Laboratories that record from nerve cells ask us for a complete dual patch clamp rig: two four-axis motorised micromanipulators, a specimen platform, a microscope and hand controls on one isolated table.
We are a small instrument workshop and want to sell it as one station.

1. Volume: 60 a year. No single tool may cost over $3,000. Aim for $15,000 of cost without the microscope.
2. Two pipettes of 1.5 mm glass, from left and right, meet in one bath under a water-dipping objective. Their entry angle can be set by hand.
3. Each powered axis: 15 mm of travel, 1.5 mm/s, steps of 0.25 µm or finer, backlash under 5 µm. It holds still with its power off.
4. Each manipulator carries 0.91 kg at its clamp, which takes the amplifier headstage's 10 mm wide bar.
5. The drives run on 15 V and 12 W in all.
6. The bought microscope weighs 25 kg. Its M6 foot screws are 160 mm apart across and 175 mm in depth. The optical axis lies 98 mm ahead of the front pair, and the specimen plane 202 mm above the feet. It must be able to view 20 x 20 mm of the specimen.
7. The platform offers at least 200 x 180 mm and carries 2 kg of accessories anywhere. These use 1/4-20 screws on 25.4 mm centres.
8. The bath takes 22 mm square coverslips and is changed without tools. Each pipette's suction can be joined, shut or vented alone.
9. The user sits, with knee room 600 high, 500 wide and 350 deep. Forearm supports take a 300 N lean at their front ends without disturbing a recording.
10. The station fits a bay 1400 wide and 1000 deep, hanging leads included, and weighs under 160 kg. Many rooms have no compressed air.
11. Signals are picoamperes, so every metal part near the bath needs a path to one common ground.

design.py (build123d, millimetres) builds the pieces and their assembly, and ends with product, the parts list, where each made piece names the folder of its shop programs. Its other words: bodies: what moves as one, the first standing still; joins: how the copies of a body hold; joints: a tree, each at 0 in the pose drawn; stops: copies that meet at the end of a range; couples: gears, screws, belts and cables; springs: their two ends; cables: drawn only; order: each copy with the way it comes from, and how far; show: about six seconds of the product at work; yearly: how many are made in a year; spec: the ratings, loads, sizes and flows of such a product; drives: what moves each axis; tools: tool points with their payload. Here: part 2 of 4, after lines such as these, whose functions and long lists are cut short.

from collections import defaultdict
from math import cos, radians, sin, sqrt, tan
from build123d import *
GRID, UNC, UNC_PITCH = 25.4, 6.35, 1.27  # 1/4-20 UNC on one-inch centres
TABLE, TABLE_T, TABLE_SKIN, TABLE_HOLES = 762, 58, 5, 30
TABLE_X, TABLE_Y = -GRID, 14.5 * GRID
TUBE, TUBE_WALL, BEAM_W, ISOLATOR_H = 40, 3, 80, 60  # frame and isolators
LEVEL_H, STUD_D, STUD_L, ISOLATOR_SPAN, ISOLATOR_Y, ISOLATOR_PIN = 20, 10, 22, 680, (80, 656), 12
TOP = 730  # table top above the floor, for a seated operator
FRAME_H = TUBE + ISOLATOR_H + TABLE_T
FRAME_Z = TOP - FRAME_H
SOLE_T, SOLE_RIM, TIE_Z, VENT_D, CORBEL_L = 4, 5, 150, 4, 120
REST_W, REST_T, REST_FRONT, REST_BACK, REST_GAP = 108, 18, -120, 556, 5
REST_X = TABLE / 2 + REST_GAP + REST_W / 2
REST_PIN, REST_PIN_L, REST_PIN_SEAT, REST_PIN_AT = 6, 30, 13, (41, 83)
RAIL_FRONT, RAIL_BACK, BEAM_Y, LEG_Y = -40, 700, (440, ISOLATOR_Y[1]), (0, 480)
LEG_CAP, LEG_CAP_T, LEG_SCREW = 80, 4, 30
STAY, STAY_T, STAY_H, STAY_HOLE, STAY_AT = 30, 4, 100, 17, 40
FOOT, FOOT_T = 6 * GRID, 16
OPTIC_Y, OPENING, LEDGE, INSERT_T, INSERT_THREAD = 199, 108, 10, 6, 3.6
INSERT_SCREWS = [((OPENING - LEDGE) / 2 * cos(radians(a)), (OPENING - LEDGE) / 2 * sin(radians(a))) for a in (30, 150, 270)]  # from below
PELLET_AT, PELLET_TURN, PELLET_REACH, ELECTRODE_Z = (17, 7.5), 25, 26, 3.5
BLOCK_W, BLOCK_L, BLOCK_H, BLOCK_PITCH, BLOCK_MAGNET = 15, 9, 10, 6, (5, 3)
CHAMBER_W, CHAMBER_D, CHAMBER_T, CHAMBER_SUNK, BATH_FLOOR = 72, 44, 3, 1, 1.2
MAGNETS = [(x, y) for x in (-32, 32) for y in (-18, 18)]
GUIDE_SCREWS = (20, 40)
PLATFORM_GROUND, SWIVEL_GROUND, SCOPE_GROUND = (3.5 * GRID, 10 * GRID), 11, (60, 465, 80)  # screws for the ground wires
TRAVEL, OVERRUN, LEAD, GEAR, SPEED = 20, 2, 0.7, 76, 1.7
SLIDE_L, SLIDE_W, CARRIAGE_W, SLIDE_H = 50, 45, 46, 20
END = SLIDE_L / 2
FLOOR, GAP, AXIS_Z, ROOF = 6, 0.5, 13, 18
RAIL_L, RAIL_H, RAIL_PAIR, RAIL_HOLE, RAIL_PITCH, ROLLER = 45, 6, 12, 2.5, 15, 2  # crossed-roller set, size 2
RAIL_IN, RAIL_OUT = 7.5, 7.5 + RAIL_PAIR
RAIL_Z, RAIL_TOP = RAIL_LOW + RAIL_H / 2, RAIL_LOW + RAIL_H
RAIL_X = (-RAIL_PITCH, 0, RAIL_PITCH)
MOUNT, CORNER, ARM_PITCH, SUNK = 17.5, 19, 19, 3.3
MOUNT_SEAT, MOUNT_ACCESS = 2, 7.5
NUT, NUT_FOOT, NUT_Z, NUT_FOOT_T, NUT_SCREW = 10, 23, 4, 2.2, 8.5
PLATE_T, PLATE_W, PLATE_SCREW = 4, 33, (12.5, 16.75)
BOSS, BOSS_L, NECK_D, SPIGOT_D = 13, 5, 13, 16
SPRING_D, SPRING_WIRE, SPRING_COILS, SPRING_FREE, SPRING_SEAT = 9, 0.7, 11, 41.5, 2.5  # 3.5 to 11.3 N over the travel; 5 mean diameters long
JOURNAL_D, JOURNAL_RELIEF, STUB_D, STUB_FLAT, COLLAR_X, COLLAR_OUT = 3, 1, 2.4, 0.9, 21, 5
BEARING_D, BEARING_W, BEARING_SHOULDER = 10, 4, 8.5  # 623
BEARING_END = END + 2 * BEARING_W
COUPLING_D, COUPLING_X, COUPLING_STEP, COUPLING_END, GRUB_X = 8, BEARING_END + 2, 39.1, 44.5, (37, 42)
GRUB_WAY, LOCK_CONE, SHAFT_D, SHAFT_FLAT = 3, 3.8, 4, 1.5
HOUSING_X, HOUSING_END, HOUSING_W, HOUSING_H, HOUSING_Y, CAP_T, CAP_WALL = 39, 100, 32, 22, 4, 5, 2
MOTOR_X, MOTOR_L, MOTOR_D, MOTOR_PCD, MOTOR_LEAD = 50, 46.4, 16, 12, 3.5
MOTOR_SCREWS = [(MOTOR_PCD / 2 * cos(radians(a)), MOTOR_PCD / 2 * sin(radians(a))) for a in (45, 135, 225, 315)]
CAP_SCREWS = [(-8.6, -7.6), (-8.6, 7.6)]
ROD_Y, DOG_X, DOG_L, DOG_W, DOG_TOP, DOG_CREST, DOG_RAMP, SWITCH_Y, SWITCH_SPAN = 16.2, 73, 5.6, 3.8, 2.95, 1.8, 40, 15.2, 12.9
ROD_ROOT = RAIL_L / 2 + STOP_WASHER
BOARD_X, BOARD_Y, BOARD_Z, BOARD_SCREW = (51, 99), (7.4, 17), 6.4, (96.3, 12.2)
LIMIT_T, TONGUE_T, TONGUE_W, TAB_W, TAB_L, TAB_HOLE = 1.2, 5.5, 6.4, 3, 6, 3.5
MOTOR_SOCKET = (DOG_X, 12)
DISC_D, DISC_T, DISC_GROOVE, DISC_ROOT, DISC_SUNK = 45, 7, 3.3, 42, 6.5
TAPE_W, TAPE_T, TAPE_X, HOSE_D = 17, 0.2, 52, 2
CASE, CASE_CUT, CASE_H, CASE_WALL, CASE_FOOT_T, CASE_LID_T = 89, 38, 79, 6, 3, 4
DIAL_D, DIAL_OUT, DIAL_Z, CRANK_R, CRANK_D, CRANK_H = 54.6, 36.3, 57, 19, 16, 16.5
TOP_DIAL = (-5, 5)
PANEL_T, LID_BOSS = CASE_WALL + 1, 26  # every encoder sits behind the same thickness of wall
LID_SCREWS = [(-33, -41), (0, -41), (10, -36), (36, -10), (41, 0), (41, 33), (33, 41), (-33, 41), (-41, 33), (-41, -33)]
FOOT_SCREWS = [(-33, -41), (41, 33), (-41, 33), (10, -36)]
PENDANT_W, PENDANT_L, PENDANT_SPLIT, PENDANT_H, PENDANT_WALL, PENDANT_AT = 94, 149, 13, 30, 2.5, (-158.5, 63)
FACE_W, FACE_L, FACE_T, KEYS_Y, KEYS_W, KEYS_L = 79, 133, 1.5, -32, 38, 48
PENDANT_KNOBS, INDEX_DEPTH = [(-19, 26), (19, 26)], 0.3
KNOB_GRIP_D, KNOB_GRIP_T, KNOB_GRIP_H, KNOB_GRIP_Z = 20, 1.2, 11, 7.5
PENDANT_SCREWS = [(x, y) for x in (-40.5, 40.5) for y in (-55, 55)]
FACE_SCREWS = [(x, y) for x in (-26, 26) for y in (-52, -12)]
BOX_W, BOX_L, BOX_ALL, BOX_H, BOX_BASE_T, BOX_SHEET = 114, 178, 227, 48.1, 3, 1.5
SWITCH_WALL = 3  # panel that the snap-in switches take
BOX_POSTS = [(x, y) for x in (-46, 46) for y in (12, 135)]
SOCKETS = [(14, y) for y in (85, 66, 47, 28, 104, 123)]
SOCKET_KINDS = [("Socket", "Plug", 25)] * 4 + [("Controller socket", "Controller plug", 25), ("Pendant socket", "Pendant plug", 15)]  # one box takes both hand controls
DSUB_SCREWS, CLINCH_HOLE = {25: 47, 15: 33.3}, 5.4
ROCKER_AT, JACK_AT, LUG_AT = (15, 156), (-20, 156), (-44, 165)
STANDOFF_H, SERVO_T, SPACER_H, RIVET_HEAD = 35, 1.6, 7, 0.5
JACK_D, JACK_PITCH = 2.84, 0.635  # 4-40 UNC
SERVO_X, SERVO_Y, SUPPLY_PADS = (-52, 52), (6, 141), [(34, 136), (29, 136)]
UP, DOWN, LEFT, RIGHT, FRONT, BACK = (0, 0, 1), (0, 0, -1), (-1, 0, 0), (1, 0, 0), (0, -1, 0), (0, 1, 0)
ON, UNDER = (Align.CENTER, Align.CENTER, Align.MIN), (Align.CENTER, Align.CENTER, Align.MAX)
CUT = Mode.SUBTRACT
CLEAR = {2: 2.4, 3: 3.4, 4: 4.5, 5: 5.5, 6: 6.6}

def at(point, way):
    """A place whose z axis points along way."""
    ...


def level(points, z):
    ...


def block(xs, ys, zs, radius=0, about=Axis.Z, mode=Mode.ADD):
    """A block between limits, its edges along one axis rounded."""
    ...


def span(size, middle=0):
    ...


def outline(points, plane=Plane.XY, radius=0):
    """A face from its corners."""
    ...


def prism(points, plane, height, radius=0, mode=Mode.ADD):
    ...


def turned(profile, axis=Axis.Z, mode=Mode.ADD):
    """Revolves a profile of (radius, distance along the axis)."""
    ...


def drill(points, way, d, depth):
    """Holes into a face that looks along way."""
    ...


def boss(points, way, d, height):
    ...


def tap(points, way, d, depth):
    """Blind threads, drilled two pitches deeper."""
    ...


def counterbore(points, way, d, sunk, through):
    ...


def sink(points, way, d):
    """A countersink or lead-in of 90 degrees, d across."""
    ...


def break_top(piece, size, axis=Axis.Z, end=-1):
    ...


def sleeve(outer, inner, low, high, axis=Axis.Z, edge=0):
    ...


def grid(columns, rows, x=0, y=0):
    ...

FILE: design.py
def make_bath_electrode():
    """A 2 mm pin, a silver wire, and the pellet that dips into the bath."""
    with BuildPart() as p:
        boss([(0, -BLOCK_L / 2 - 1, ELECTRODE_Z)], BACK, 2, BLOCK_L + 2)
        boss([(0, 0, ELECTRODE_Z)], FRONT, 0.5, PELLET_REACH)
        boss([(0, -PELLET_REACH, BATH_FLOOR - CHAMBER_SUNK + 0.2)], UP, 1, 3.5)
    return p.part


def make_stage_insert():
    with BuildPart() as p:
        boss([(0, 0, 0)], UP, OPENING - 0.3, INSERT_T)
        block(span(CHAMBER_W + 0.4), span(CHAMBER_D + 0.4), (INSERT_T - CHAMBER_SUNK, INSERT_T), 3.2, mode=CUT)
        block(span(CHAMBER_W - 14), span(CHAMBER_D - 6), (0, INSERT_T), 5.5, mode=CUT)
        tap(level(INSERT_SCREWS, 0), DOWN, 3, INSERT_THREAD)
    return p.part


def make_chamber():
    with BuildPart() as p:
        block(span(CHAMBER_W), span(CHAMBER_D), (0, CHAMBER_T), 3)
        block(span(20.3), span(20.3), (0, CHAMBER_T), 0.5, mode=CUT)  # leaves 20 x 20 in view, corners included
        block(span(44), span(28), (BATH_FLOOR, CHAMBER_T), 8, mode=CUT)  # the dipped objective moves 10 either way
        drill(level(MAGNETS, CHAMBER_T), UP, 3.1, CHAMBER_T)
    return p.part


def make_coverslip():
    with BuildPart() as p:
        Box(22, 22, 0.17, align=UNDER)
    return p.part


def make_guide_plate():
    """Stands in a column's slot beside the height collar; y = 0 is its top, and y points up."""
    with BuildPart() as p:
        block(span(26), (-50, 0), (0, 4), 2)
        drill([(0, -y, 4) for y in GUIDE_SCREWS], UP, CLEAR[6], 4)
    return p.part


GROUND_POSTS = [(-4, y, 14) for y in (-14, -25, -36, -47)]
GROUND_END = (-4, -60, 7)


def make_ground_bar():
    with BuildPart() as p:
        block(span(23, -4), (-60, 26), (0, 14), 1)
        drill([(0, 0, 14)], UP, 7, 14)
        tap(GROUND_POSTS, UP, 4, 9.5)
        tap([GROUND_END], FRONT, 3, 7)
    return p.part


# ---- Table
def tube(width, length):
    with BuildPart() as p:
        with BuildSketch():
            RectangleRounded(width, TUBE, 4)
            RectangleRounded(width - 2 * TUBE_WALL, TUBE - 2 * TUBE_WALL, 4 - TUBE_WALL, mode=CUT)
        extrude(amount=length)
    return p.part


RAIL_LENGTH, BEAM_LENGTH, LEG_H = RAIL_BACK - RAIL_FRONT, 2 * REST_X - TUBE, FRAME_H - TUBE - LEG_CAP_T
BOX_Z, BOX_BOLT_Y = 55, BOX_ALL - 8.4 - 12.7
BOX_BOLTS = span(63.5)
STAND_H, SIDE_TIE_LENGTH = FRAME_Z - LEVEL_H - SOLE_T, ISOLATOR_Y[1] - ISOLATOR_Y[0] - BEAM_W
ISOLATOR_HOLES = [(0, TUBE / 2, z) for z in span(ISOLATOR_SPAN, BEAM_LENGTH / 2)]
STAY_HOLES = [(0, STAY_HOLE, BOX_Z + z) for z in BOX_BOLTS]
BOX_NUTS = [(x, STAY_AT) for x in BOX_BOLTS]


def make_frame_rail():
    return tube(TUBE, RAIL_LENGTH)


def make_stand_leg():
    return tube(BEAM_W, STAND_H)


def make_sole_plate():
    with BuildPart() as p:
        block(span(BEAM_W + 2 * SOLE_RIM), span(TUBE + 2 * SOLE_RIM), (0, SOLE_T), SOLE_RIM)
        drill([(0, 0, SOLE_T)], UP, STUD_D + 3, SOLE_T)  # for an M10 rivet nut
    return p.part


def tie_bar(length):
    with BuildPart() as p:
        add(tube(TUBE, length))
        drill([(0, TUBE / 2, length / 2)], BACK, VENT_D, TUBE_WALL)  # vent for welding
    return p.part


def make_side_tie_bar():
    return tie_bar(SIDE_TIE_LENGTH)


def make_rear_tie_bar():
    return tie_bar(BEAM_LENGTH)


def make_isolator_corbel():
    """Carries a front isolator beside its leg, so that no beam crosses the operator's knees"""
    with BuildPart() as p:
        add(tube(BEAM_W, CORBEL_L))
        drill(ISOLATOR_HOLES[:1], BACK, STUD_D + 3, TUBE_WALL)  # for an M10 rivet nut
    return p.part


def make_frame_beam():
    with BuildPart() as p:
        add(tube(BEAM_W, BEAM_LENGTH))
        drill(ISOLATOR_HOLES, BACK, STUD_D + 3, TUBE_WALL)  # for M10 rivet nuts
    return p.part


def make_box_stay():
    """An angle on the rail that holds the junction box behind its sockets"""
    with BuildPart() as p:
        prism([(0, 0), (STAY, 0), (STAY, STAY_T), (STAY_T, STAY_T), (STAY_T, STAY), (0, STAY)], Plane.XY, STAY_H)
        drill(STAY_HOLES, LEFT, CLEAR[5], STAY_T)
    return p.part


def make_levelling_foot():
    with BuildPart() as p:
        turned([(0, 0), (20, 0), (20, 4), (8, 9), (STUD_D / 2, 9), (STUD_D / 2, LEVEL_H + STUD_L + 4), (0, LEVEL_H + STUD_L + 4)])
        with BuildSketch(Plane.XY.offset(LEVEL_H - RIVET_HEAD)):
            RegularPolygon(8, 6, major_radius=False)  # lock nut, drawn as one with the stem
        extrude(amount=-5)
    return p.part


def make_frame_leg():
    with BuildPart() as p:
        add(tube(TUBE, LEG_H))
        drill([(TUBE / 2, 0, BOX_Z + z) for z in BOX_BOLTS], RIGHT, 9, TUBE_WALL)  # for M6 rivet nuts
    return p.part


def make_tube_plug(width):
    with BuildPart() as p:
        wide, high = width - 2 * TUBE_WALL, TUBE - 2 * TUBE_WALL
        block(span(width), span(TUBE), (0, 4), 4)
        break_top(p, 1.5)
        block(span(wide), span(high), (-14, 0), 4 - TUBE_WALL)
        block(span(wide - 6), span(high - 6), (-14, 0), mode=CUT)
    return p.part


LEG_SCREWS = [(-LEG_SCREW, -LEG_SCREW), (LEG_SCREW, LEG_SCREW)]


def make_leg_cap():
    with BuildPart() as p:
        block(span(LEG_CAP), span(LEG_CAP), (0, LEG_CAP_T), 5)
        drill(level(LEG_SCREWS, 0), DOWN, CLEAR[4], LEG_CAP_T)
        sink(level(LEG_SCREWS, 0), DOWN, 8)
    return p.part


def armrest(side):
    with BuildPart() as p:
        block(span(REST_W), (REST_FRONT, REST_BACK), (0, REST_T))
        drill([(u, y + v, 0) for y in LEG_Y for u, v in LEG_SCREWS], DOWN, 2.8, 13)
        drill([(side * REST_PIN_AT[0], REST_PIN_AT[1], REST_T)], UP, REST_PIN + 0.1, REST_PIN_SEAT)
    return p.part


def make_armrest():
    return armrest(1)


def make_left_armrest():
    return armrest(-1)


def make_isolator():
    with BuildPart() as p:
        stud, pin = STUD_D / 2, ISOLATOR_PIN / 2
        turned([(0, -STUD_L), (stud, -STUD_L), (stud, 1), (9, 1), (9, 0), (36, 0), (36, 42), (33, 45), (26, 45), (26, 52), (32, 52), (32, ISOLATOR_H),
                (pin, ISOLATOR_H), (pin, ISOLATOR_H + 6), (pin - 2, ISOLATOR_H + 8), (0, ISOLATOR_H + 8)])
    return p.part


def make_breadboard():
    with BuildPart() as p:
        holes = [Wire.make_circle(UNC / 2, Plane((x, y, 0))) for x, y in grid(TABLE_HOLES, TABLE_HOLES, TABLE_X, TABLE_Y)]
        extrude(Face(Wire.make_rect(TABLE, TABLE, Plane((TABLE_X, TABLE_Y, 0))), holes), TABLE_SKIN, dir=DOWN, clean=False)
    return p.part


def make_breadboard_core():
    with BuildPart() as p:
        block(span(TABLE, TABLE_X), span(TABLE, TABLE_Y), (-TABLE_T, -TABLE_SKIN))
        drill(level(table_bolts, -TABLE_SKIN), UP, 10, 15)  # honeycomb, drawn solid but for the cells that take screws
        drill([(x, y, -TABLE_T) for x in span(ISOLATOR_SPAN, TABLE_X) for y in ISOLATOR_Y], DOWN, ISOLATOR_PIN + 3, 10)  # sockets for the isolators' pins
    return p.part


# ---- Microscope and translator, bought complete; drawn in the table's coordinates
SCOPE_Z, TURRET_Y, TURRET_Z, TUBE_Z = 40, 180, 383, 449
SADDLE_TOP, TRANSLATOR_TRAVEL, TRANSLATOR_LEAD, STAND_FOOT_T = 31, 25, 1, 12
TRANSLATOR_BOLTS = [(i * GRID, j * GRID) for i in (-5.5, 5.5) for j in (10, 17)]
STAND_BOLTS = [(x, y) for x in (-80, 80) for y in (297, 472)]
FOCUS_RANGE, FOCUS_LEAD = (-4.5, 10), 2  # at its lowest the objective dips into the bath, 2.1 above the coverslip
FOCUS_AT, PORT_AT, EYE_SPACING = (128, 92), (178, 539), 64
FOCUS_OUT, FOCUS_SHAFT = 86, 8  # one shaft joins the two knobs
BUTTON_D, BUTTON_H = 9, 8
COLLAR_BUTTONS = [Rot(angle, 0, 0) * Pos(14, 0, 32) for angle in (-70, -30, 30, 70)]
PRISM_SCREWS = [(13, -14), (49, -21)]
TURRET = Axis((0, TURRET_Y, 0), UP)
OPTIC = Axis((0, OPTIC_Y, 0), UP)
EYES = Plane((0, 50, 533), x_dir=RIGHT, z_dir=(0, -cos(radians(15)), sin(radians(15))))


def lofted(rows, mode=Mode.ADD):
    """A body through level sections: (z, width, front, back, corner radius)."""
    faces = [outline([(-w / 2, y0), (w / 2, y0), (w / 2, y1), (-w / 2, y1)], Plane.XY.offset(z), r) for z, w, y0, y1, r in rows]
    loft(faces, ruled=True, mode=mode)


def screw_heads(points, way, d):
    """Socket heads of a bought unit's own screws, 0.8 proud of the points."""
    tops = [Vector(p) + Vector(way) * 0.8 for p in points]
    boss(tops, -Vector(way), d, 6)
    drill(tops, way, d / 2, 1.5)


def make_translator():
    with BuildPart() as p:
        block(span(216), (122, 470), (0, FOOT_T), 12)
        for x, y in TRANSLATOR_BOLTS:
            block(span(56, x - 18 * x / abs(x)), span(24, y), (0, FOOT_T), 6)  # lugs for the table's screws
        drill(level(TRANSLATOR_BOLTS, FOOT_T), UP, 7, FOOT_T)
    return p.part


TRANSLATOR_KNOBS = {"X": ((-95, 345, (FOOT_T + SADDLE_TOP) / 2), LEFT), "Y": ((0, 460, (FOOT_T + SADDLE_TOP) / 2), BACK)}


def make_translator_saddle():
    with BuildPart() as p:
        block(span(190), (135, 460), (FOOT_T, SADDLE_TOP), 6)
        for point, way in TRANSLATOR_KNOBS.values():
            drill([point], way, 12.04, 20)
    return p.part


def make_translator_top():
    with BuildPart() as p:
        block(span(222), (90, 482), (SADDLE_TOP, SCOPE_Z), 22)
        break_top(p, 1.5)
        drill([(x, y, SCOPE_Z) for x in (-102, -86, 86, 102) for y in range(178, 279, 25)], UP, 5, 7)
        drill(level(STAND_BOLTS, SCOPE_Z), UP, 6, SCOPE_Z - SADDLE_TOP)
    return p.part


def make_translator_knob():
    return fluted([(0, -20), (6, -20), (6, 36), (14, 36), (14, 54), (12, 56), (0, 56)], 14, (36, 56), 12, 2)


def make_microscope_stand():
    with BuildPart() as p:
        lofted([(SCOPE_Z, 116, 100, 330, 16), (60, 122, 98, 330, 16), (112, 122, 98, 330, 16), (122, 106, 108, 330, 12)])
        lofted([(SCOPE_Z, 204, 304, 465, 10), (312, 194, 308, 465, 10), (320, 182, 310, 465, 10)])
        block((-97, 60), (310, 465), (300, 372), 10, Axis.Y)
        block(span(150), (312, 465), (300, TUBE_Z), 8)
        block(span(98), (300, 322), (122, 330), mode=CUT)
        lofted([(TURRET_Z, 152, TURRET_Y, 465, 4), (430, 156, TURRET_Y, 465, 4), (TUBE_Z, 150, TURRET_Y, 465, 4)])
        turned([(0, 431), (57, 431), (54, 440), (54, TUBE_Z), (0, TUBE_Z)], Axis((0, TURRET_Y - 6, 0), UP))
        block((27, 37), (110, 134), (431, 438), mode=CUT)  # notch for the tube's clamp screw
        for y in sorted({y for _, y in STAND_BOLTS}):
            block(span(180), span(18, y), (SCOPE_Z, SCOPE_Z + STAND_FOOT_T), 3)  # feet for the translator's screws
        drill(level(STAND_BOLTS, SCOPE_Z + STAND_FOOT_T), UP, CLEAR[6], STAND_FOOT_T)
        block(span(70.1), span(40.1, 212), (TURRET_Z, TURRET_Z + 40), mode=CUT)  # guide of the focus slide
        drill([(FOCUS_OUT, *FOCUS_AT)], RIGHT, FOCUS_SHAFT + 0.05, 2 * FOCUS_OUT)
        drill([SCOPE_GROUND], BACK, 4, 10)
    return p.part


def make_turret_cover():
    with BuildPart() as p:
        turned([(0, TURRET_Z), (82, TURRET_Z), (84, TURRET_Z + 2), (84, 397), (68, 422), (66, 426), (0, 426)], TURRET)
        block(span(200), (TURRET_Y, 300), (TURRET_Z, TUBE_Z), mode=CUT)
        prism([(80, TURRET_Z), (104, TURRET_Z), (104, 397), (112.5, 422), (80, 422)], Plane.YZ.offset(-100), 200, mode=CUT)
        for s in (-1, 1):
            prism([(s * 65, 397), (s * 80, 397), (s * 81, 438), (s * 76, TUBE_Z), (s * 58, TUBE_Z), (s * 58, 433), (s * 65, 431)], Plane.XZ.offset(-TURRET_Y), 22)
        for angle in (-52, -26, 0, 26, 52):  # label windows of the filter positions
            way, (radius, lean) = Vector(sin(radians(angle)), -cos(radians(angle))), (77.6, 16) if angle else (72.6, 8.5)
            with Locations(Plane(Vector(0, TURRET_Y, 407) + way * radius, x_dir=(-way.Y, way.X), z_dir=way * 25 + Vector(0, 0, lean))):
                Box(14, 6, 2, mode=CUT)
        for s in (-1, 1):  # the cover's screws
            way = Vector(s * sin(radians(64)), -cos(radians(64)))
            screw_heads([Vector(0, TURRET_Y, 401) + way * 83], way, 6)
    return p.part


def make_turret_wheel():
    with BuildPart() as p:
        turned([(0, 426), (64, 426), (64, 431), (0, 431)], TURRET)
        block(span(200), (TURRET_Y, 300), (TURRET_Z, TUBE_Z), mode=CUT)
    return p.part


def make_tube_head():
    with BuildPart() as p:
        lofted([(TUBE_Z, 106, 118, 250, 22), (478, 108, 116, 255, 18), (496, 132, 114, 260, 10), (592, 132, 118, 260, 10), (600, 120, 126, 254, 8)])
        prism([(-44, -28), (44, -28), (44, 28), (-44, 28)], EYES.offset(-85), 45, 12)
        boss([EYES.from_local_coords((0, 17, -40))], EYES.z_dir, 22, 40)
        prism([(-4.5, -27), (4.5, -27), (4.5, -18), (-4.5, -18)], EYES.offset(-43), 3, 1, CUT)  # pocket of the hinge's screw
        screw_heads([EYES.from_local_coords((0, -22.5, -42))], EYES.z_dir, 6)
        prism([(-6, -14), (7, -14), (7, -6)], EYES.offset(-42), 2, 1, CUT)  # window and seam between the hinge's leaves
        prism([(-7, 5), (9, -5), (9, -4), (-7, 6)], EYES.offset(-41), 1, mode=CUT)
        drill([EYES.from_local_coords((s * PRISM_SCREWS[0][0], PRISM_SCREWS[0][1], -40)) for s in (-1, 1)], EYES.z_dir, 5, 1)
    return p.part


PRISM = [(6, -19), (22, -38), (46, -35), (62, -16), (58, 8), (40, 21), (20, 15)]


def make_prism_housing():
    with BuildPart() as p:
        prism(PRISM, Plane.XY.offset(-20), 40, 14)
        for s in (-1, 1):
            screw_heads(level(PRISM_SCREWS, 20 * s), (0, 0, s), 3.6)
    return p.part


def make_prism_grip():
    with BuildPart() as p:
        prism([(3, -20), (22, -45), (48, -42), (65, -17), (61, 2), (32, 0)], Plane.XY.offset(-19), 38, 8)
        prism(PRISM, Plane.XY.offset(-20), 40, 14, CUT)
        block((0, 32), (-19, 10), span(40), mode=CUT)
    return p.part


def make_eyepiece():
    with BuildPart() as p:
        turned([(0, 0), (17, 0), (17, 14), (18.5, 14), (18.5, 34), (17.5, 35), (19, 38), (19, 49), (17.5, 52), (14, 52), (12, 46), (0, 46)])
    return p.part


def make_eye_lens():
    with BuildPart() as p:
        turned([(0, 46), (11.9, 46), (11.9, 46.5), (8, 47.8), (4, 48.4), (0, 48.6)])
    return p.part


def make_spacing_disc():
    with BuildPart() as p:
        turned([(0, 0), (18.5, 0), (18.5, 5), (17.5, 6), (0, 6)])
        with Locations((0, 0, 6)), PolarLocations(15, 5, 62, 45):
            Box(4, 0.6, 0.6, mode=CUT)
        with Locations((0, 0, 6)), PolarLocations(16, 2, 232, 18):
            Box(3, 0.6, 0.6, mode=CUT)
    return p.part


def fluted(profile, radius, zs, count, width):
    """A knob about z with grip grooves."""
    with BuildPart() as p:
        turned(profile)
        with Locations((0, 0, zs[0])), PolarLocations(radius, count):
            Box(width, width, zs[1] - zs[0], align=ON, mode=CUT)
    return p.part


def make_port_knob():
    return fluted([(0, 0), (19, 0), (19, 8), (27, 19), (27, 36), (25, 38), (0, 38)], 27, (22, 38), 30, 1.4)


def make_focus_collar():
    with BuildPart() as p:
        turned([(0, 0), (24, 0), (24, 4), (32, 4), (32, 24), (31, 25), (0, 25)], Axis.X)
        drill([(0, 0, 0)], LEFT, FOCUS_SHAFT + 0.05, 25)
        with Locations(*COLLAR_BUTTONS):
            Cylinder(BUTTON_D / 2, BUTTON_H, align=UNDER, mode=CUT)
    return p.part


def make_collar_button():
    return sleeve(BUTTON_D, 0, -BUTTON_H, 0, edge=0.8)


def make_focus_knob():
    return fluted([(0, 0), (31, 0), (31, 6), (29, 20), (25, 27), (19, 28), (17, 50), (15, 52), (0, 52)], 30, (5, 24), 24, 3.5)


def make_condenser_carrier():
    with BuildPart() as p:
        block(span(97), (308, 322), (122, 330))
        block(span(96), (250, 308), (150, 200), 4)
        block(span(150), (150, 262), (160, 180), 24)
        turned([(0, 122), (30, 122), (30, 132), (0, 132)], OPTIC)
        block(span(40), (OPTIC_Y, 308), (122, 126))
        turned([(0, 180), (34, 180), (34, 205), (20, 216), (12, 228), (0, 228)], OPTIC)
        for s in (-1, 1):
            turned([(0, 0), (6, 0), (6, 6), (15, 6), (15, 22), (13, 24), (0, 24)], Axis((s * 48, 285, 168), (s, 0, 0)))
    return p.part


def make_condenser_guide():
    with BuildPart() as p:
        prism([(-20, 308), (-24, 302), (24, 302), (20, 308)], Plane.XY.offset(200), 130)
        block(span(14), (302, 304), (200, 330), mode=CUT)
    return p.part


def make_shutter_rod():
    with BuildPart() as p:
        turned([(0, 0), (2, 0), (2, 52), (3, 53), (3, 59), (2, 60), (0, 60)])
    return p.part


def make_nosepiece_slide():
    with BuildPart() as p:
        prism([(-36, 142), (36, 142), (69, 182), (69, 240), (-69, 240), (-69, 182)], Plane.XY.offset(350), 10, 5)
        for s in (-1, 1):
            block((s * 24, s * 33), (139, 150), (350, 360), 1)
            block((s * 60, s * 70), (172, 184), (350, 360), 1)
        block(span(0.8), (142, 142.6), (350, 360), mode=CUT)  # index of the working position
        block(span(90), (160, 240), (360, TURRET_Z - FOCUS_RANGE[1]), 8)
        block(span(70), span(40, 212), (360, TURRET_Z + 28))
    return p.part


def make_nosepiece():
    with BuildPart() as p:
        lofted([(305, 44, 160, 230, 12), (322, 76, 152, 235, 22), (338, 108, 150, 238, 34), (350, 112, 150, 238, 34)])
        turned([(0, 0), (6, 0), (6, 12), (14.5, 12), (14.5, 24), (13, 26), (0, 26)], Axis((0, 160, 334), FRONT))
        turned([(0, 0), (3, 0), (3, 20), (8, 20), (8, 27), (6, 29), (0, 29)], Axis((17, 172, 311), FRONT))
        block(span(1), (134, 134.5), (321, 329), mode=CUT)  # index line of the changing knob
        with Locations(at((17, 152, 311), FRONT)), PolarLocations(8.5, 8):
            Cylinder(1.6, 9, align=ON, mode=CUT)  # flutes of the clamp knob
        for s in (-1, 1):
            prism([(s * 27, 331), (s * 58, 339), (s * 58, 344), (s * 27, 339)], Plane.XZ.offset(-172), 25, 1.5, CUT)  # mouths of the spare objective seats
        screw_heads([(-19, 150, 342), (19, 150, 342), (-32, 151.5, 345)], FRONT, 4.5)
    return p.part


def make_objective():
    with BuildPart() as p:
        turned([(0, 268), (10.5, 268), (10.5, 272), (10, 272), (10, 274), (11, 274), (11, 292), (13, 294), (13, 305), (0, 305)], OPTIC)
    return p.part


def make_objective_nose():
    with BuildPart() as p:
        turned([(0, 248.6), (2.5, 248.6), (8.5, 254), (8.5, 268), (0, 268)], OPTIC)
    return p.part


# ---- Dial controller
def case_outline(inset=0):
    h, cut = CASE / 2 - inset, CASE_CUT - 0.586 * inset
    return [(-h, -h), (h - cut, -h), (h, cut - h), (h, h), (-h, h)]


SIDE_DIALS = [((-CASE_CUT / 2, -CASE / 2, DIAL_Z), FRONT), (((CASE - CASE_CUT) / 2, (CASE_CUT - CASE) / 2, DIAL_Z), (1, -1, 0)), ((CASE / 2, CASE_CUT / 2, DIAL_Z), RIGHT)]
LEAD_AT, SPEED_AT, REVERSE_AT = (-CASE / 2, 11, 60), (-CASE / 2, -8, 36), (-CASE / 2, 0, 15)
ROCKER_HOLE, REVERSE_HOLE = (19.2, 12.9), (36.2, 10.2)


def make_dial_case():
    with BuildPart() as p:
        prism(case_outline(), Plane.XY, CASE_H, 2)
        prism(case_outline(PANEL_T), Plane.XY, CASE_H, 8.5, CUT)
        block((SWITCH_WALL - CASE / 2, 0), span(56), (0, CASE_H), 8.5, mode=CUT)
        for point, way in SIDE_DIALS:
            drill([point], way, 10.2, CASE_WALL + 2)
        drill([LEAD_AT], LEFT, 12, CASE_WALL + 2)
        for (x, y, z), (w, h) in ((SPEED_AT, ROCKER_HOLE), (REVERSE_AT, REVERSE_HOLE)):
            block((x, x + CASE_WALL + 2), span(w, y), span(h, z), 1.6, Axis.X, CUT)
        tap(level(LID_SCREWS, CASE_H), UP, 3, 6)
        tap(level(FOOT_SCREWS, 0), DOWN, 3, 6)
    return p.part


def make_dial_case_lid():
    with BuildPart() as p:
        prism(case_outline(), Plane.XY, CASE_LID_T, 2)
        break_top(p, 0.6)
        drill(level(LID_SCREWS, CASE_LID_T), UP, CLEAR[3], CASE_LID_T)
        boss([(*TOP_DIAL, 0)], DOWN, LID_BOSS, PANEL_T - CASE_LID_T)  # seat of the encoder
        drill([(*TOP_DIAL, CASE_LID_T)], UP, 10.2, PANEL_T)
    return p.part


def make_dial_case_foot():
    with BuildPart() as p:
        prism([(x - 14 * (x < -CASE / 4), y) for x, y in case_outline()], Plane.XY, CASE_FOOT_T, 2)
        with BuildSketch():
            with Locations(*[(-CASE / 2 - 6.5, y) for y in span(44.5)]):
                SlotOverall(GRID, 6.9, rotation=90)  # for 1/4-20 or M6 screws
        extrude(amount=CASE_FOOT_T, mode=CUT)
        drill(level(FOOT_SCREWS, 0), DOWN, CLEAR[3], CASE_FOOT_T)
        sink(level(FOOT_SCREWS, 0), DOWN, 6.75)
    return p.part


DIAL_SEAT, DIAL_GRUB, CRANK_BORE, CRANK_SPACER = 30, 14, 6.2, 14
ENCODER_SHAFT = PANEL_T + DIAL_SEAT


def make_dial():
    """z = 0 is the panel."""
    with BuildPart() as p:
        r = DIAL_D / 2
        turned([(10, 1), (19, 1), (19, 10), (22.5, 10), (22.5, 18), (r - 1, 18), (r, 19), (r, DIAL_OUT - 1), (r - 1, DIAL_OUT), (CLEAR[4] / 2, DIAL_OUT),
                (CLEAR[4] / 2, DIAL_SEAT), (3, DIAL_SEAT), (3, 8), (10, 8)])
        tap([(CRANK_R, 0, DIAL_OUT)], UP, 4, 8)
        drill([(0, -22.5, DIAL_GRUB)], FRONT, 3, 22.5)
        drill([(0, -22.5, DIAL_GRUB)], FRONT, CLEAR[3], 13)
    return p.part


def make_crank_knob():
    """Spins on a spacer that its screw clamps to the dial."""
    with BuildPart() as p:
        b = CRANK_BORE / 2
        turned([(b, 0), (4.5, 0), (4.5, 4), (6.7, 4), (6.7, CRANK_H - 0.5), (6, CRANK_H), (4, CRANK_H), (4, CRANK_H - 3), (b, CRANK_H - 3)])
    return p.part


def make_knob_ring():
    return sleeve(CRANK_D, 13, 0, 11)


def make_encoder():
    """z = 0 is the panel's inner face."""
    with BuildPart() as p:
        block(span(20), span(20), (-12, 0), 4)
        boss([(0, 0, 0)], UP, 10, 11)
        drill([(0, 0, 11)], UP, 6.04, 21)
    return p.part


def make_encoder_shaft():
    """z = 0 is the encoder's mounting face."""
    with BuildPart() as p:
        boss([(0, 0, -3)], UP, 5.98, ENCODER_SHAFT + 3)
        block(span(6), (-3, -2.5), (16, ENCODER_SHAFT), mode=CUT)
        drill([(0, 0, ENCODER_SHAFT)], UP, 4, 8)
    return p.part


def make_rocker():
    with BuildPart() as p:
        block(span(ROCKER_HOLE[0]), span(ROCKER_HOLE[1]), (-11, 0), 1.6)
        block(span(21), span(15), (0, 2), 1)
        prism([(-8, 2), (8, 2), (8, 5), (0, 3), (-8, 3)], Plane.XZ.offset(-5), 10)
        for x in span(7):
            block(span(0.8, x), span(4.8), (-17, -11))
    return p.part


def make_reversing_switches():
    with BuildPart() as p:
        block(span(REVERSE_HOLE[0]), span(REVERSE_HOLE[1]), (-11, 0), 1.6)
        block(span(39), span(13), (0, 1), 1)
        with Locations((0, 1.5, 1)), GridLocations(8, 0, 4, 1):
            Box(3, 3, 3, align=ON)
    return p.part


# ---- Pendant and pressure meter
PENDANT_LEAD_Z, METER_PORT, COCK_ARM, LUER = 19, (-64, -34, 16), 18, 6
COCK_BARB, COCK_BORE, COCK_PLUG, COCK_Z, TEE_ARM, TEE_D = 30, 1.2, 6, 6, 10, 3.5
VALVE_AT, TEE_AT = {1: (266, 123, -45), -1: (-310, 152, 180)}, (250, 352)  # the tee lies behind the right column


def make_pendant_tray():
    with BuildPart() as p:
        block(span(PENDANT_W), span(PENDANT_L), (0, PENDANT_SPLIT), 6)
        break_top(p, 2, end=0)
        block(span(PENDANT_W - 2 * PENDANT_WALL), span(PENDANT_L - 2 * PENDANT_WALL), (PENDANT_WALL, PENDANT_SPLIT), 4, mode=CUT)
        boss(level(PENDANT_SCREWS, PENDANT_WALL), UP, 10, PENDANT_SPLIT - PENDANT_WALL)
        counterbore(level(PENDANT_SCREWS, 0), DOWN, 3, PENDANT_SPLIT - 4, PENDANT_SPLIT)
    return p.part


def make_pendant_cover():
    with BuildPart() as p:
        w, l, deck = PENDANT_W, PENDANT_L / 2, PENDANT_H - FACE_T
        lofted([(PENDANT_SPLIT, w, -l, l, 6), (PENDANT_H - 2, w - 3, 1.5 - l, l - 1.5, 5), (PENDANT_H, w - 7, 3.5 - l, l - 3.5, 3)])
        lofted([(PENDANT_SPLIT, w - 5, 2.5 - l, l - 2.5, 4), (deck - PENDANT_WALL, w - 8, 4 - l, l - 4, 3)], CUT)
        boss(level(PENDANT_SCREWS, PENDANT_SPLIT), UP, 8.6, deck - PENDANT_SPLIT - 1)
        block(span(FACE_W + 0.6), span(FACE_L + 0.6), (deck, PENDANT_H), 1, mode=CUT)
        drill(level(PENDANT_SCREWS, PENDANT_SPLIT), DOWN, 2.3, 11)
        pendant_openings(deck, PENDANT_WALL)
        drill([(0, l, PENDANT_LEAD_Z)], BACK, 7, 6)
    return p.part


def pendant_openings(z, depth):
    block(span(KEYS_W + 1), span(KEYS_L + 1, KEYS_Y), (z - depth, z), 1, mode=CUT)
    drill(level(PENDANT_KNOBS, z), UP, 10.4, depth)
    drill(level(FACE_SCREWS, z), UP, CLEAR[3], depth)


def make_pendant_face():
    with BuildPart() as p:
        block(span(FACE_W), span(FACE_L), (0, FACE_T), 1)
        pendant_openings(FACE_T, FACE_T)
    return p.part


def make_keypad():
    with BuildPart() as p:
        block(span(60), span(KEYS_L + 6, KEYS_Y), (-6, 0), 2)
        with Locations((0, KEYS_Y)), GridLocations(KEYS_W / 4, KEYS_L / 4, 4, 4):
            Box(KEYS_W / 4 - 1, KEYS_L / 4 - 1, 7, align=ON)
        drill(level(FACE_SCREWS, 0), UP, 3, 6)
    return p.part


def make_selector():
    with BuildPart() as p:
        turned([(0, -12), (10, -12), (10, 0), (5, 0), (5, 7), (2.99, 7), (2.99, 19), (0, 19)])
    return p.part

def make_pendant_knob():
    with BuildPart() as p:
        turned([(8, 0.5), (9.5, 0.5), (9.5, 3), (9, 5), (9, 19), (8, 20), (0, 20), (0, 15), (3, 15), (3, 3.5), (8, 3.5)])
        drill([(0, 0, 20)], UP, 12, 0.6)
        block(span(1.1), (0, 10), (20 - INDEX_DEPTH, 20), mode=CUT)  # index line
        drill([(0, -9, 10)], FRONT, 3, 9)
    return p.part


def make_knob_grip():
    return sleeve(KNOB_GRIP_D, KNOB_GRIP_D - 2 * KNOB_GRIP_T, 0, KNOB_GRIP_H)


def make_pressure_meter():
    with BuildPart() as p:
        lofted([(0, 86, -71, 71, 4), (15, 91, -74, 74, 5), (32, 87, -72, 72, 4)])
        block(span(77), span(132), (31, 32), 2, mode=CUT)
        with BuildSketch(Plane.XY.offset(14.6)):  # seam of the two shells
            Rectangle(100, 160)
            RectangleRounded(89.5, 146.5, 4.5, mode=CUT)
        extrude(amount=0.8, mode=CUT)
        boss([METER_PORT], RIGHT, 8, 22)
        drill([METER_PORT], LEFT, 5, LUER)  # Luer socket, drawn without its taper
    return p.part


def make_meter_face():
    with BuildPart() as p:
        block(span(77), span(132), (31, 32), 2)
        block(span(54), (19, 47), (32, 33), 2)  # bezel of the display
        block(span(48), (22, 44), (31, 33), 1, mode=CUT)
        block(span(60), (-22, 2), (31.6, 32), 1, mode=CUT)
        block(span(9), (-54, -32), (32, 35), 1)
    return p.part


def make_stopcock(barbs):
    """Three ports round a barrel; the ways named carry hose barbs."""
    with BuildPart() as p:
        boss([(0, 0, -COCK_Z)], UP, 9, 2 * COCK_Z)
        for way in (LEFT, RIGHT, FRONT):
            boss([(0, 0, 0)], way, 5, COCK_ARM)
        for way in barbs:
            turned([(0, COCK_ARM), (3.5, COCK_ARM), (3.5, COCK_ARM + 5), (1.3, COCK_ARM + 7), (1, COCK_BARB), (0, COCK_BARB)], Axis((0, 0, 0), way))
        for way in (LEFT, RIGHT, FRONT):
            drill([Vector(way) * COCK_BARB], way, COCK_BORE, COCK_BARB - 2)
        drill([(0, 0, COCK_Z)], UP, COCK_PLUG, 2 * COCK_Z - 1)
    return p.part


def make_stopcock_plug():
    """Its handle's three arms point as its bores do."""
    with BuildPart() as p:
        turned([(0, 1 - COCK_Z), (COCK_PLUG / 2, 1 - COCK_Z), (COCK_PLUG / 2, COCK_Z), (4.5, COCK_Z), (4.5, COCK_Z + 5), (0, COCK_Z + 5)])
        block(span(22), span(3), (COCK_Z + 1, COCK_Z + 5), 1)
        block(span(3), (-11, 0), (COCK_Z + 1, COCK_Z + 5), 1)
        drill([(0, 0, COCK_Z + 5)], UP, 4, 6)
        drill([(COCK_PLUG, 0, 0)], RIGHT, COCK_BORE + 0.2, 2 * COCK_PLUG)
        drill([(0, -COCK_PLUG, 0)], FRONT, COCK_BORE, COCK_PLUG)
    return p.part


def make_hose_tee():
    with BuildPart() as p:
        Box(8, 8, TEE_D)
        for way in (LEFT, RIGHT, FRONT):
            boss([(0, 0, 0)], way, 2.2, TEE_ARM)
        drill([(TEE_ARM, 0, 0)], RIGHT, COCK_BORE + 0.2, 2 * TEE_ARM)
        drill([(0, -TEE_ARM, 0)], FRONT, COCK_BORE, TEE_ARM)
    return p.part


def make_mouth_filter():
    with BuildPart() as p:
        b = HOSE_D / 2
        turned([(b, -7), (2, -7), (2, -2.5), (10, -1.5), (10, 1.5), (3, 2.5), (3, 7), (b, 7)])
    return p.part


# ---- Junction box; z runs out from its back, y toward the flange
def make_box_base():
    with BuildPart() as p:
        with BuildSketch():
            with Locations((0, BOX_ALL / 2)):
                RectangleRounded(BOX_W, BOX_ALL, 5)
            with Locations((0, BOX_BOLT_Y)):
                with GridLocations(BOX_BOLTS[1] * 2, 12.7, 2, 3):
                    SlotCenterToCenter(GRID, 7.1, mode=CUT)
                with GridLocations(0, 12.7, 1, 3):
                    Circle(7.1 / 2, mode=CUT)
            with Locations((0, BOX_L / 2)), GridLocations(BOX_W - 14, 32, 2, 3):
                SlotOverall(10, 3.5, rotation=90, mode=CUT)  # for cable ties
        extrude(amount=BOX_BASE_T)
        drill(level(BOX_POSTS, 0), DOWN, CLEAR[3], BOX_BASE_T)
        sink(level(BOX_POSTS, 0), DOWN, 6.75)
        drill(level(BOX_NUTS, 0), DOWN, CLINCH_HOLE, BOX_BASE_T)
    return p.part


JACK_POSTS = [(x + u, y) for (x, y), (_, _, pins) in zip(SOCKETS, SOCKET_KINDS) for u in span(DSUB_SCREWS[pins])]


def make_box_lid():
    with BuildPart() as p:
        t, bend = BOX_SHEET, 2 * BOX_SHEET
        for xs, ys, about in ((span(BOX_W), (bend + 1, BOX_L - bend - 1), Axis.Y), (span(BOX_W - 2 * bend - 2), (0, BOX_L), Axis.X)):
            dx, dy = (t, -1) if about == Axis.Y else (-1, t)
            with BuildPart():
                block(xs, ys, (-bend, BOX_H), bend, about)
                block((xs[0] + dx, xs[1] - dx), (ys[0] + dy, ys[1] - dy), (-bend, BOX_H - t), t, about, CUT)
                block(xs, ys, (-bend, BOX_BASE_T + 0.3), mode=CUT)
        for (x, y), (_, _, pins) in zip(SOCKETS, SOCKET_KINDS):
            block(span(DSUB_SCREWS[pins] - 6, x), span(11, y), (BOX_H - t, BOX_H), 2, mode=CUT)  # D-sub
        drill(level(JACK_POSTS, BOX_H), UP, 3.2, t)
        block(span(ROCKER_HOLE[1], ROCKER_AT[0]), span(ROCKER_HOLE[0], ROCKER_AT[1]), (BOX_H - t, BOX_H), 1.6, mode=CUT)
        drill([(*JACK_AT, BOX_H)], UP, 8.2, t)
        drill([(*LUG_AT, BOX_H)], UP, CLEAR[4], t)
        drill(level(BOX_POSTS, BOX_H), UP, CLEAR[3], t)
    return p.part


def make_servo_board():
    with BuildPart() as p:
        block(SERVO_X, SERVO_Y, (0, SERVO_T))
        drill(level(BOX_POSTS + JACK_POSTS, SERVO_T), UP, 3.2, SERVO_T)
    return p.part


def make_standoff():
    with BuildPart() as p:
        with BuildSketch():
            RegularPolygon(2.75, 6, major_radius=False)
        extrude(amount=STANDOFF_H)
        drill([(0, 0, 0)], DOWN, 3, 9)
        drill([(0, 0, STANDOFF_H)], UP, 3, 9)
    return p.part


def d_shell(pins, inset=0):
    x, y = DSUB_SCREWS[pins] / 2 - 4.1 - inset, 4 - inset
    return [(-x, y), (1.4 - x, -y), (x - 1.4, -y), (x, y)]


def make_socket(pins, male=False):
    with BuildPart() as p:
        block(span(DSUB_SCREWS[pins] + 6), span(12.5), (0, SPACER_H), 1)
        prism(d_shell(pins), Plane.XY.offset(SPACER_H), 6.5, 2)
        if male:
            prism(d_shell(pins, 0.5), Plane.XY.offset(SPACER_H + 1), 5.5, 1.5, CUT)
        drill([(x, 0, SPACER_H) for x in span(DSUB_SCREWS[pins])], UP, JACK_D, 6)
    return p.part


def make_plug(pins, female=False):
    """D-sub plug in its hood; z = 0 is the lid."""
    with BuildPart() as p:
        w = DSUB_SCREWS[pins] / 2 + 3.5
        prism([(-w, 0), (w, 0), (w, 14), (9, 38), (-9, 38), (-w, 14)], Plane.XZ.offset(-7.5), 15, 1.5)
        boss([(0, 0, 38)], UP, 10, 6)
        prism(d_shell(pins), Plane.XY, 5.2, 2, CUT)
        if female:
            prism(d_shell(pins, 0.5), Plane.XY, 5.2, 1.5)
        drill([(x, 0, 0) for x in span(DSUB_SCREWS[pins])], DOWN, 6, 5.2)
    return p.part


def make_supply_plug():
    with BuildPart() as p:
        turned([(0, -7), (2.8, -7), (2.8, 2), (5, 2), (5, 20), (3, 30), (0, 30)])
    return p.part


def make_wall_supply():
    with BuildPart() as p:
        block(span(48), span(70), (0, 36), 5)
        break_top(p, 2)
        for x in span(12.7):
            block(span(1.5, x), span(6.3, 18), (36, 52))  # NEMA 1-15 blades
    return p.part


def make_jack():
    with BuildPart() as p:
        turned([(0, -13), (3.25, -13), (3.25, -8), (4, -8), (4, 0), (5, 0), (5, 2), (2.8, 2), (2.8, -7), (0, -7)])
    return p.part


# ---- Where every copy sits, on which body, and the order in which it goes in
places, bodies = defaultdict(list), defaultdict(list, frame=[])
joins, joints, couples, stops, springs, drives, cables, tools, flows, order = ([] for _ in range(10))
TABLE_TOP = Pos(0, 0, TOP)
SIDES = {1: "right", -1: "left"}


class Station:
    """A frame of reference on one body, in which copies are placed."""

    def __init__(self, frame, body="frame"):
        self.frame, self.body = frame, body

    def sub(self, place=Location(), body=None):
        return Station(self.frame * place, body or self.body)

    def point(self, *xyz):
        return [round(v, 3) for v in (self.frame * Pos(*xyz)).position]

    def way(self, direction):
        return [round(v, 6) for v in ((self.frame * Pos(*direction)).position - self.frame.position).normalized()]

    def fit(self, piece, *spots):
        """Places copies, and gives their names."""
        names = []
        for spot in spots or [Location()]:
            places[piece].append(self.frame * spot)
            names.append(f"{piece}-{len(places[piece])}")
        bodies[self.body] += names
        return names

    def step(self, names, direction=UP, travel=40):
        return {"put": names, "from": self.way(direction), "travel": travel}

    def put(self, piece, *spots, way=UP, travel=40):
        return self.step(self.fit(piece, *spots), way, travel)

    def screw(self, piece, points, way, travel=22):
        return self.put(piece, *[at(p, way) for p in points], way=way, travel=travel)

    def group(self, name, steps, direction=UP, travel=40):
        """Builds a group aside and brings it in."""
        return [{"group": name, "steps": steps}, self.step(["@" + name], direction, travel)]

    def on(self, *points):
        return [(self.body, self.point(*p)) for p in points]


def last(piece, back=0):
    return f"{piece}-{len(places[piece]) - back}"


def join(first, second, how):
    joins.append([last(first), last(second), how])


def hinge(name, fixed, moving, point=(0, 0, 0), axis=UP, **more):
    joints.append({"name": name, "type": "hinge", "on": fixed.body, "moves": moving.body, "at": moving.point(*point), "axis": moving.way(axis), **more})


def cable(d, finish, points):
    """A lead through (body, point) pairs, leaving each point halfway between the directions of the legs that meet there."""
    spots = [Vector(p) for _, p in points]
    legs = [(b - a).normalized() for a, b in zip(spots, spots[1:])]
    ways = [legs[0], *((a + b).normalized() for a, b in zip(legs, legs[1:])), legs[-1]]
    ways = [Vector(w.X, w.Y).normalized() if 0 < p.Z % TOP < 7 and p.Z < 2 * TOP else w for p, w in zip(spots, ways)]  # level where it lies on table or floor
    cables.append({"d": d, "finish": finish, "through": [[body, p, [round(v, 3) for v in w]] for (body, p), w in zip(points, ways)]})


def slide(name, frame, base_body, carriage_body, base_moves=False):
    """One motorised slide, built up on what carries its base. Gives its steps, those that fit its motor, and its drive's frame."""
    base, top = Station(frame, base_body), Station(frame, carriage_body)
    drive = top.sub(Pos(0, 0, AXIS_Z))
    spindle = drive.sub(body=name + " spindle")
    turns = (Rot(0, 0, 180), Rot(0, 0, 0))
    plate_screws = [(s * PLATE_SCREW[0], PLATE_SCREW[1]) for s in (-1, 1)]

    # The guide is built and preloaded on the bench: with the carriage on, three set screws push the front outer rail home, and only then is it locked from below
    guide = [base.put("Slide base")]
    for turn in turns:
        guide.append(base.step(base.fit("Outer rail", turn * Pos(0, RAIL_OUT, RAIL_Z) * turns[0]) + top.fit("Inner rail", turn * Pos(0, RAIL_IN, RAIL_Z))
                               + base.fit("Roller cage", turn * Pos(0, (RAIL_IN + RAIL_OUT) / 2, RAIL_Z)), UP, 15))
    guide += [base.screw("Cap screw M3x8", [(x, RAIL_OUT - RAIL_HOLE, SUNK) for x in RAIL_X], DOWN),
              base.screw("Rail end screw", [(-RAIL_L / 2, -ROD_Y, RAIL_Z)], LEFT),
              *base.group(name + " rod", [base.put("Trip rod", Pos(0, ROD_Y, RAIL_Z)), base.screw("Cage stop washer", [(ROD_ROOT, ROD_Y, RAIL_Z)], LEFT, 8)], RIGHT, 12),
              base.put("Trip dog", Pos(DOG_X, ROD_Y, RAIL_Z), way=RIGHT, travel=8),
              base.put("Drive nut", travel=15),
              base.screw("Cap screw M2x6", [(x, 0, NUT_Z + NUT_FOOT_T) for x in span(2 * NUT_SCREW)], UP),
              top.put("Carriage", travel=20),
              top.screw("Cap screw M3x8", [(x, s * (RAIL_IN + RAIL_HOLE), SLIDE_H - SUNK) for x in RAIL_X for s in (-1, 1)], UP),
              base.screw("Set screw M3x3", [(x, -SLIDE_W / 2, RAIL_Z) for x in RAIL_X], FRONT),
              base.screw("Cap screw M3x8", [(x, RAIL_HOLE - RAIL_OUT, SUNK) for x in RAIL_X], DOWN)]
    join("Trip dog", "Trip rod", "glue")
    steps = base.group(name + " guide", guide)
    steps += [base.screw("Cap screw M4x6" if base_moves else "Cap screw M4x8", [(x, 0, MOUNT_SEAT) for x in span(2 * MOUNT)], UP, 30)]

    shaft = [spindle.put("Lead screw"), spindle.put("Thrust collar", way=RIGHT, travel=28)]
    for x in (END, END + BEARING_W):
        seat = at((x, 0, 0), RIGHT)
        shaft.append(drive.step(drive.fit("Bearing outer ring", seat) + spindle.fit("Bearing inner ring", seat), RIGHT, 20))
    # The lock nut takes 0.2 N m and clamps with 330 N, against 15 N that hang on a loaded Z slide and the drive's peak of 60 N
    shaft += [spindle.screw("Bearing lock nut", [(BEARING_END, 0, 0)], RIGHT, 10),
              spindle.put("Coupling", way=RIGHT, travel=18), spindle.screw("Set screw M2.5x3", [(GRUB_X[0], -STUB_FLAT - 3, 0)], FRONT)]
    # The lock nut, the coupling's set screws, the preload screws and the trip rod go in with thread locker
    steps += drive.group(name + " spindle", [drive.put("Motor mount"), *drive.group(name + " screw", shaft, LEFT, 25)], RIGHT, 62)
    steps += [top.screw("Cap screw M3x8", [(END + PLATE_T, y, z) for y, z in plate_screws], RIGHT, 10)]
    if not base_moves:  # the Z slide has no spring: the 6 N that hang on it keep one flank loaded
        steps += [base.put("Preload spring", at((-NUT / 2, 0, AXIS_Z), LEFT), way=LEFT, travel=32)]
        springs.append({"copy": last("Preload spring"), "from": [base_body, drive.point(-NUT / 2, 0, 0)], "to": [carriage_body, drive.point(-END - SPRING_SEAT, 0, 0)]})
    steps += drive.group(name + " tail", [drive.put("End plate"), drive.put("Tail bush", way=RIGHT, travel=12)], LEFT, 20)
    steps += [top.screw("Cap screw M3x8", [(-END - PLATE_T, y, z) for y, z in plate_screws], LEFT, 10)]
    join("Tail bush", "End plate", "press")

    motor = [drive.put("Motor housing"),
             drive.step(drive.fit("Gearmotor", Pos(MOTOR_X, 0, 0)) + spindle.fit("Gearmotor shaft", Pos(MOTOR_X, 0, 0)), RIGHT, 65),
             drive.screw("Cap screw M2x6", [(MOTOR_X - 3, y, z) for y, z in MOTOR_SCREWS], LEFT)]
    motor_steps = drive.group(name + " motor", motor, RIGHT, 40)
    # The gearhead bears only 4.9 N along its shaft, so it is coupled while the spring or the hanging weight holds the spindle on its bearings' seat
    # The motor is jogged until its flat shows in the side hole; the set screw passes the lock screw's thread and the plain hole under it
    motor_steps += [spindle.screw("Set screw M2.5x3", [(GRUB_X[1], -SHAFT_FLAT - 3, 0)], FRONT),
                    drive.screw("Housing lock screw", [(GRUB_X[1], (LOCK_CONE - SPIGOT_D) / 2 - 6.5, 0)], FRONT)]
    outside = HOUSING_END + CAP_T
    board = [drive.put("Limit board", Pos(0, 2 * BOARD_SCREW[1], BOARD_Z + LIMIT_T) * Rot(180, 0, 0))]
    for piece, spot in (*(("Limit switch", (x, SWITCH_Y)) for x in span(2 * SWITCH_SPAN, DOG_X)), ("Motor socket", MOTOR_SOCKET)):
        board.append(drive.put(piece, Pos(*spot, BOARD_Z), way=DOWN, travel=8))
        join(piece, "Limit board", "solder")
    board.append(drive.put("Motor plug", Pos(*MOTOR_SOCKET, BOARD_Z), way=DOWN, travel=8))
    join("Motor plug", "Motor socket", "press")
    cap = [drive.put("Housing cap"), drive.screw("Motor grommet", [(outside, HOUSING_Y, 0)], RIGHT),
           drive.put("Motor tie", Plane((outside - CAP_WALL - 1, HOUSING_Y, 0), x_dir=DOWN, z_dir=LEFT).location, way=LEFT, travel=12),
           *drive.group(name + " limits", board, UP, 20), drive.screw("Board screw", [(*BOARD_SCREW, BOARD_Z + LIMIT_T)], UP)]
    over_dog = [[v * length for v in drive.way(way)] for way, length in ((RIGHT, 7), (FRONT, 2), (RIGHT, 50))]
    motor_steps += [{"group": name + " cap", "steps": cap}, {"put": [f"@{name} cap"], "path": over_dog},
                    drive.screw("Sunk screw M2x8", [(outside, y, z) for y, z in CAP_SCREWS], RIGHT)]

    way = -1 if base_moves else 1
    fixed, moving = (base, top)[::way]
    joints.append({"name": name, "type": "slide", "on": fixed.body, "moves": moving.body, "at": drive.point(0, 0, 0), "axis": drive.way(RIGHT), "range": list(span(TRAVEL))})
    hinge(name + " screw", top, spindle, (END + BEARING_W, 0, 0), RIGHT)
    couples.append({"follows": name + " screw", "drive": name, "ratio": way * 360 / LEAD, "between": [last("Lead screw"), last("Drive nut")]})
    # The motor's 0.9 mN m (0.11 A), through 76:1 at 53% and the screw at 22%, gives 70 N; top speed is 11,100 rpm
    drives.append({"joint": name, "by": [last("Gearmotor"), last("Gearmotor shaft")], "rated": 30, "peak": 60, "speed": SPEED})
    return steps, motor_steps, drive


def disc_lock(seat, z, lock, length):
    """A set screw keeps the rotor disc in, and the cap screw opposite locks it."""
    return [seat.screw("Set screw M3x6", [(0, DISC_ROOT / 2 + 6.1, z)], BACK), seat.screw(lock, [(0, -DISC_ROOT / 2 - length, z)], FRONT, 30)]
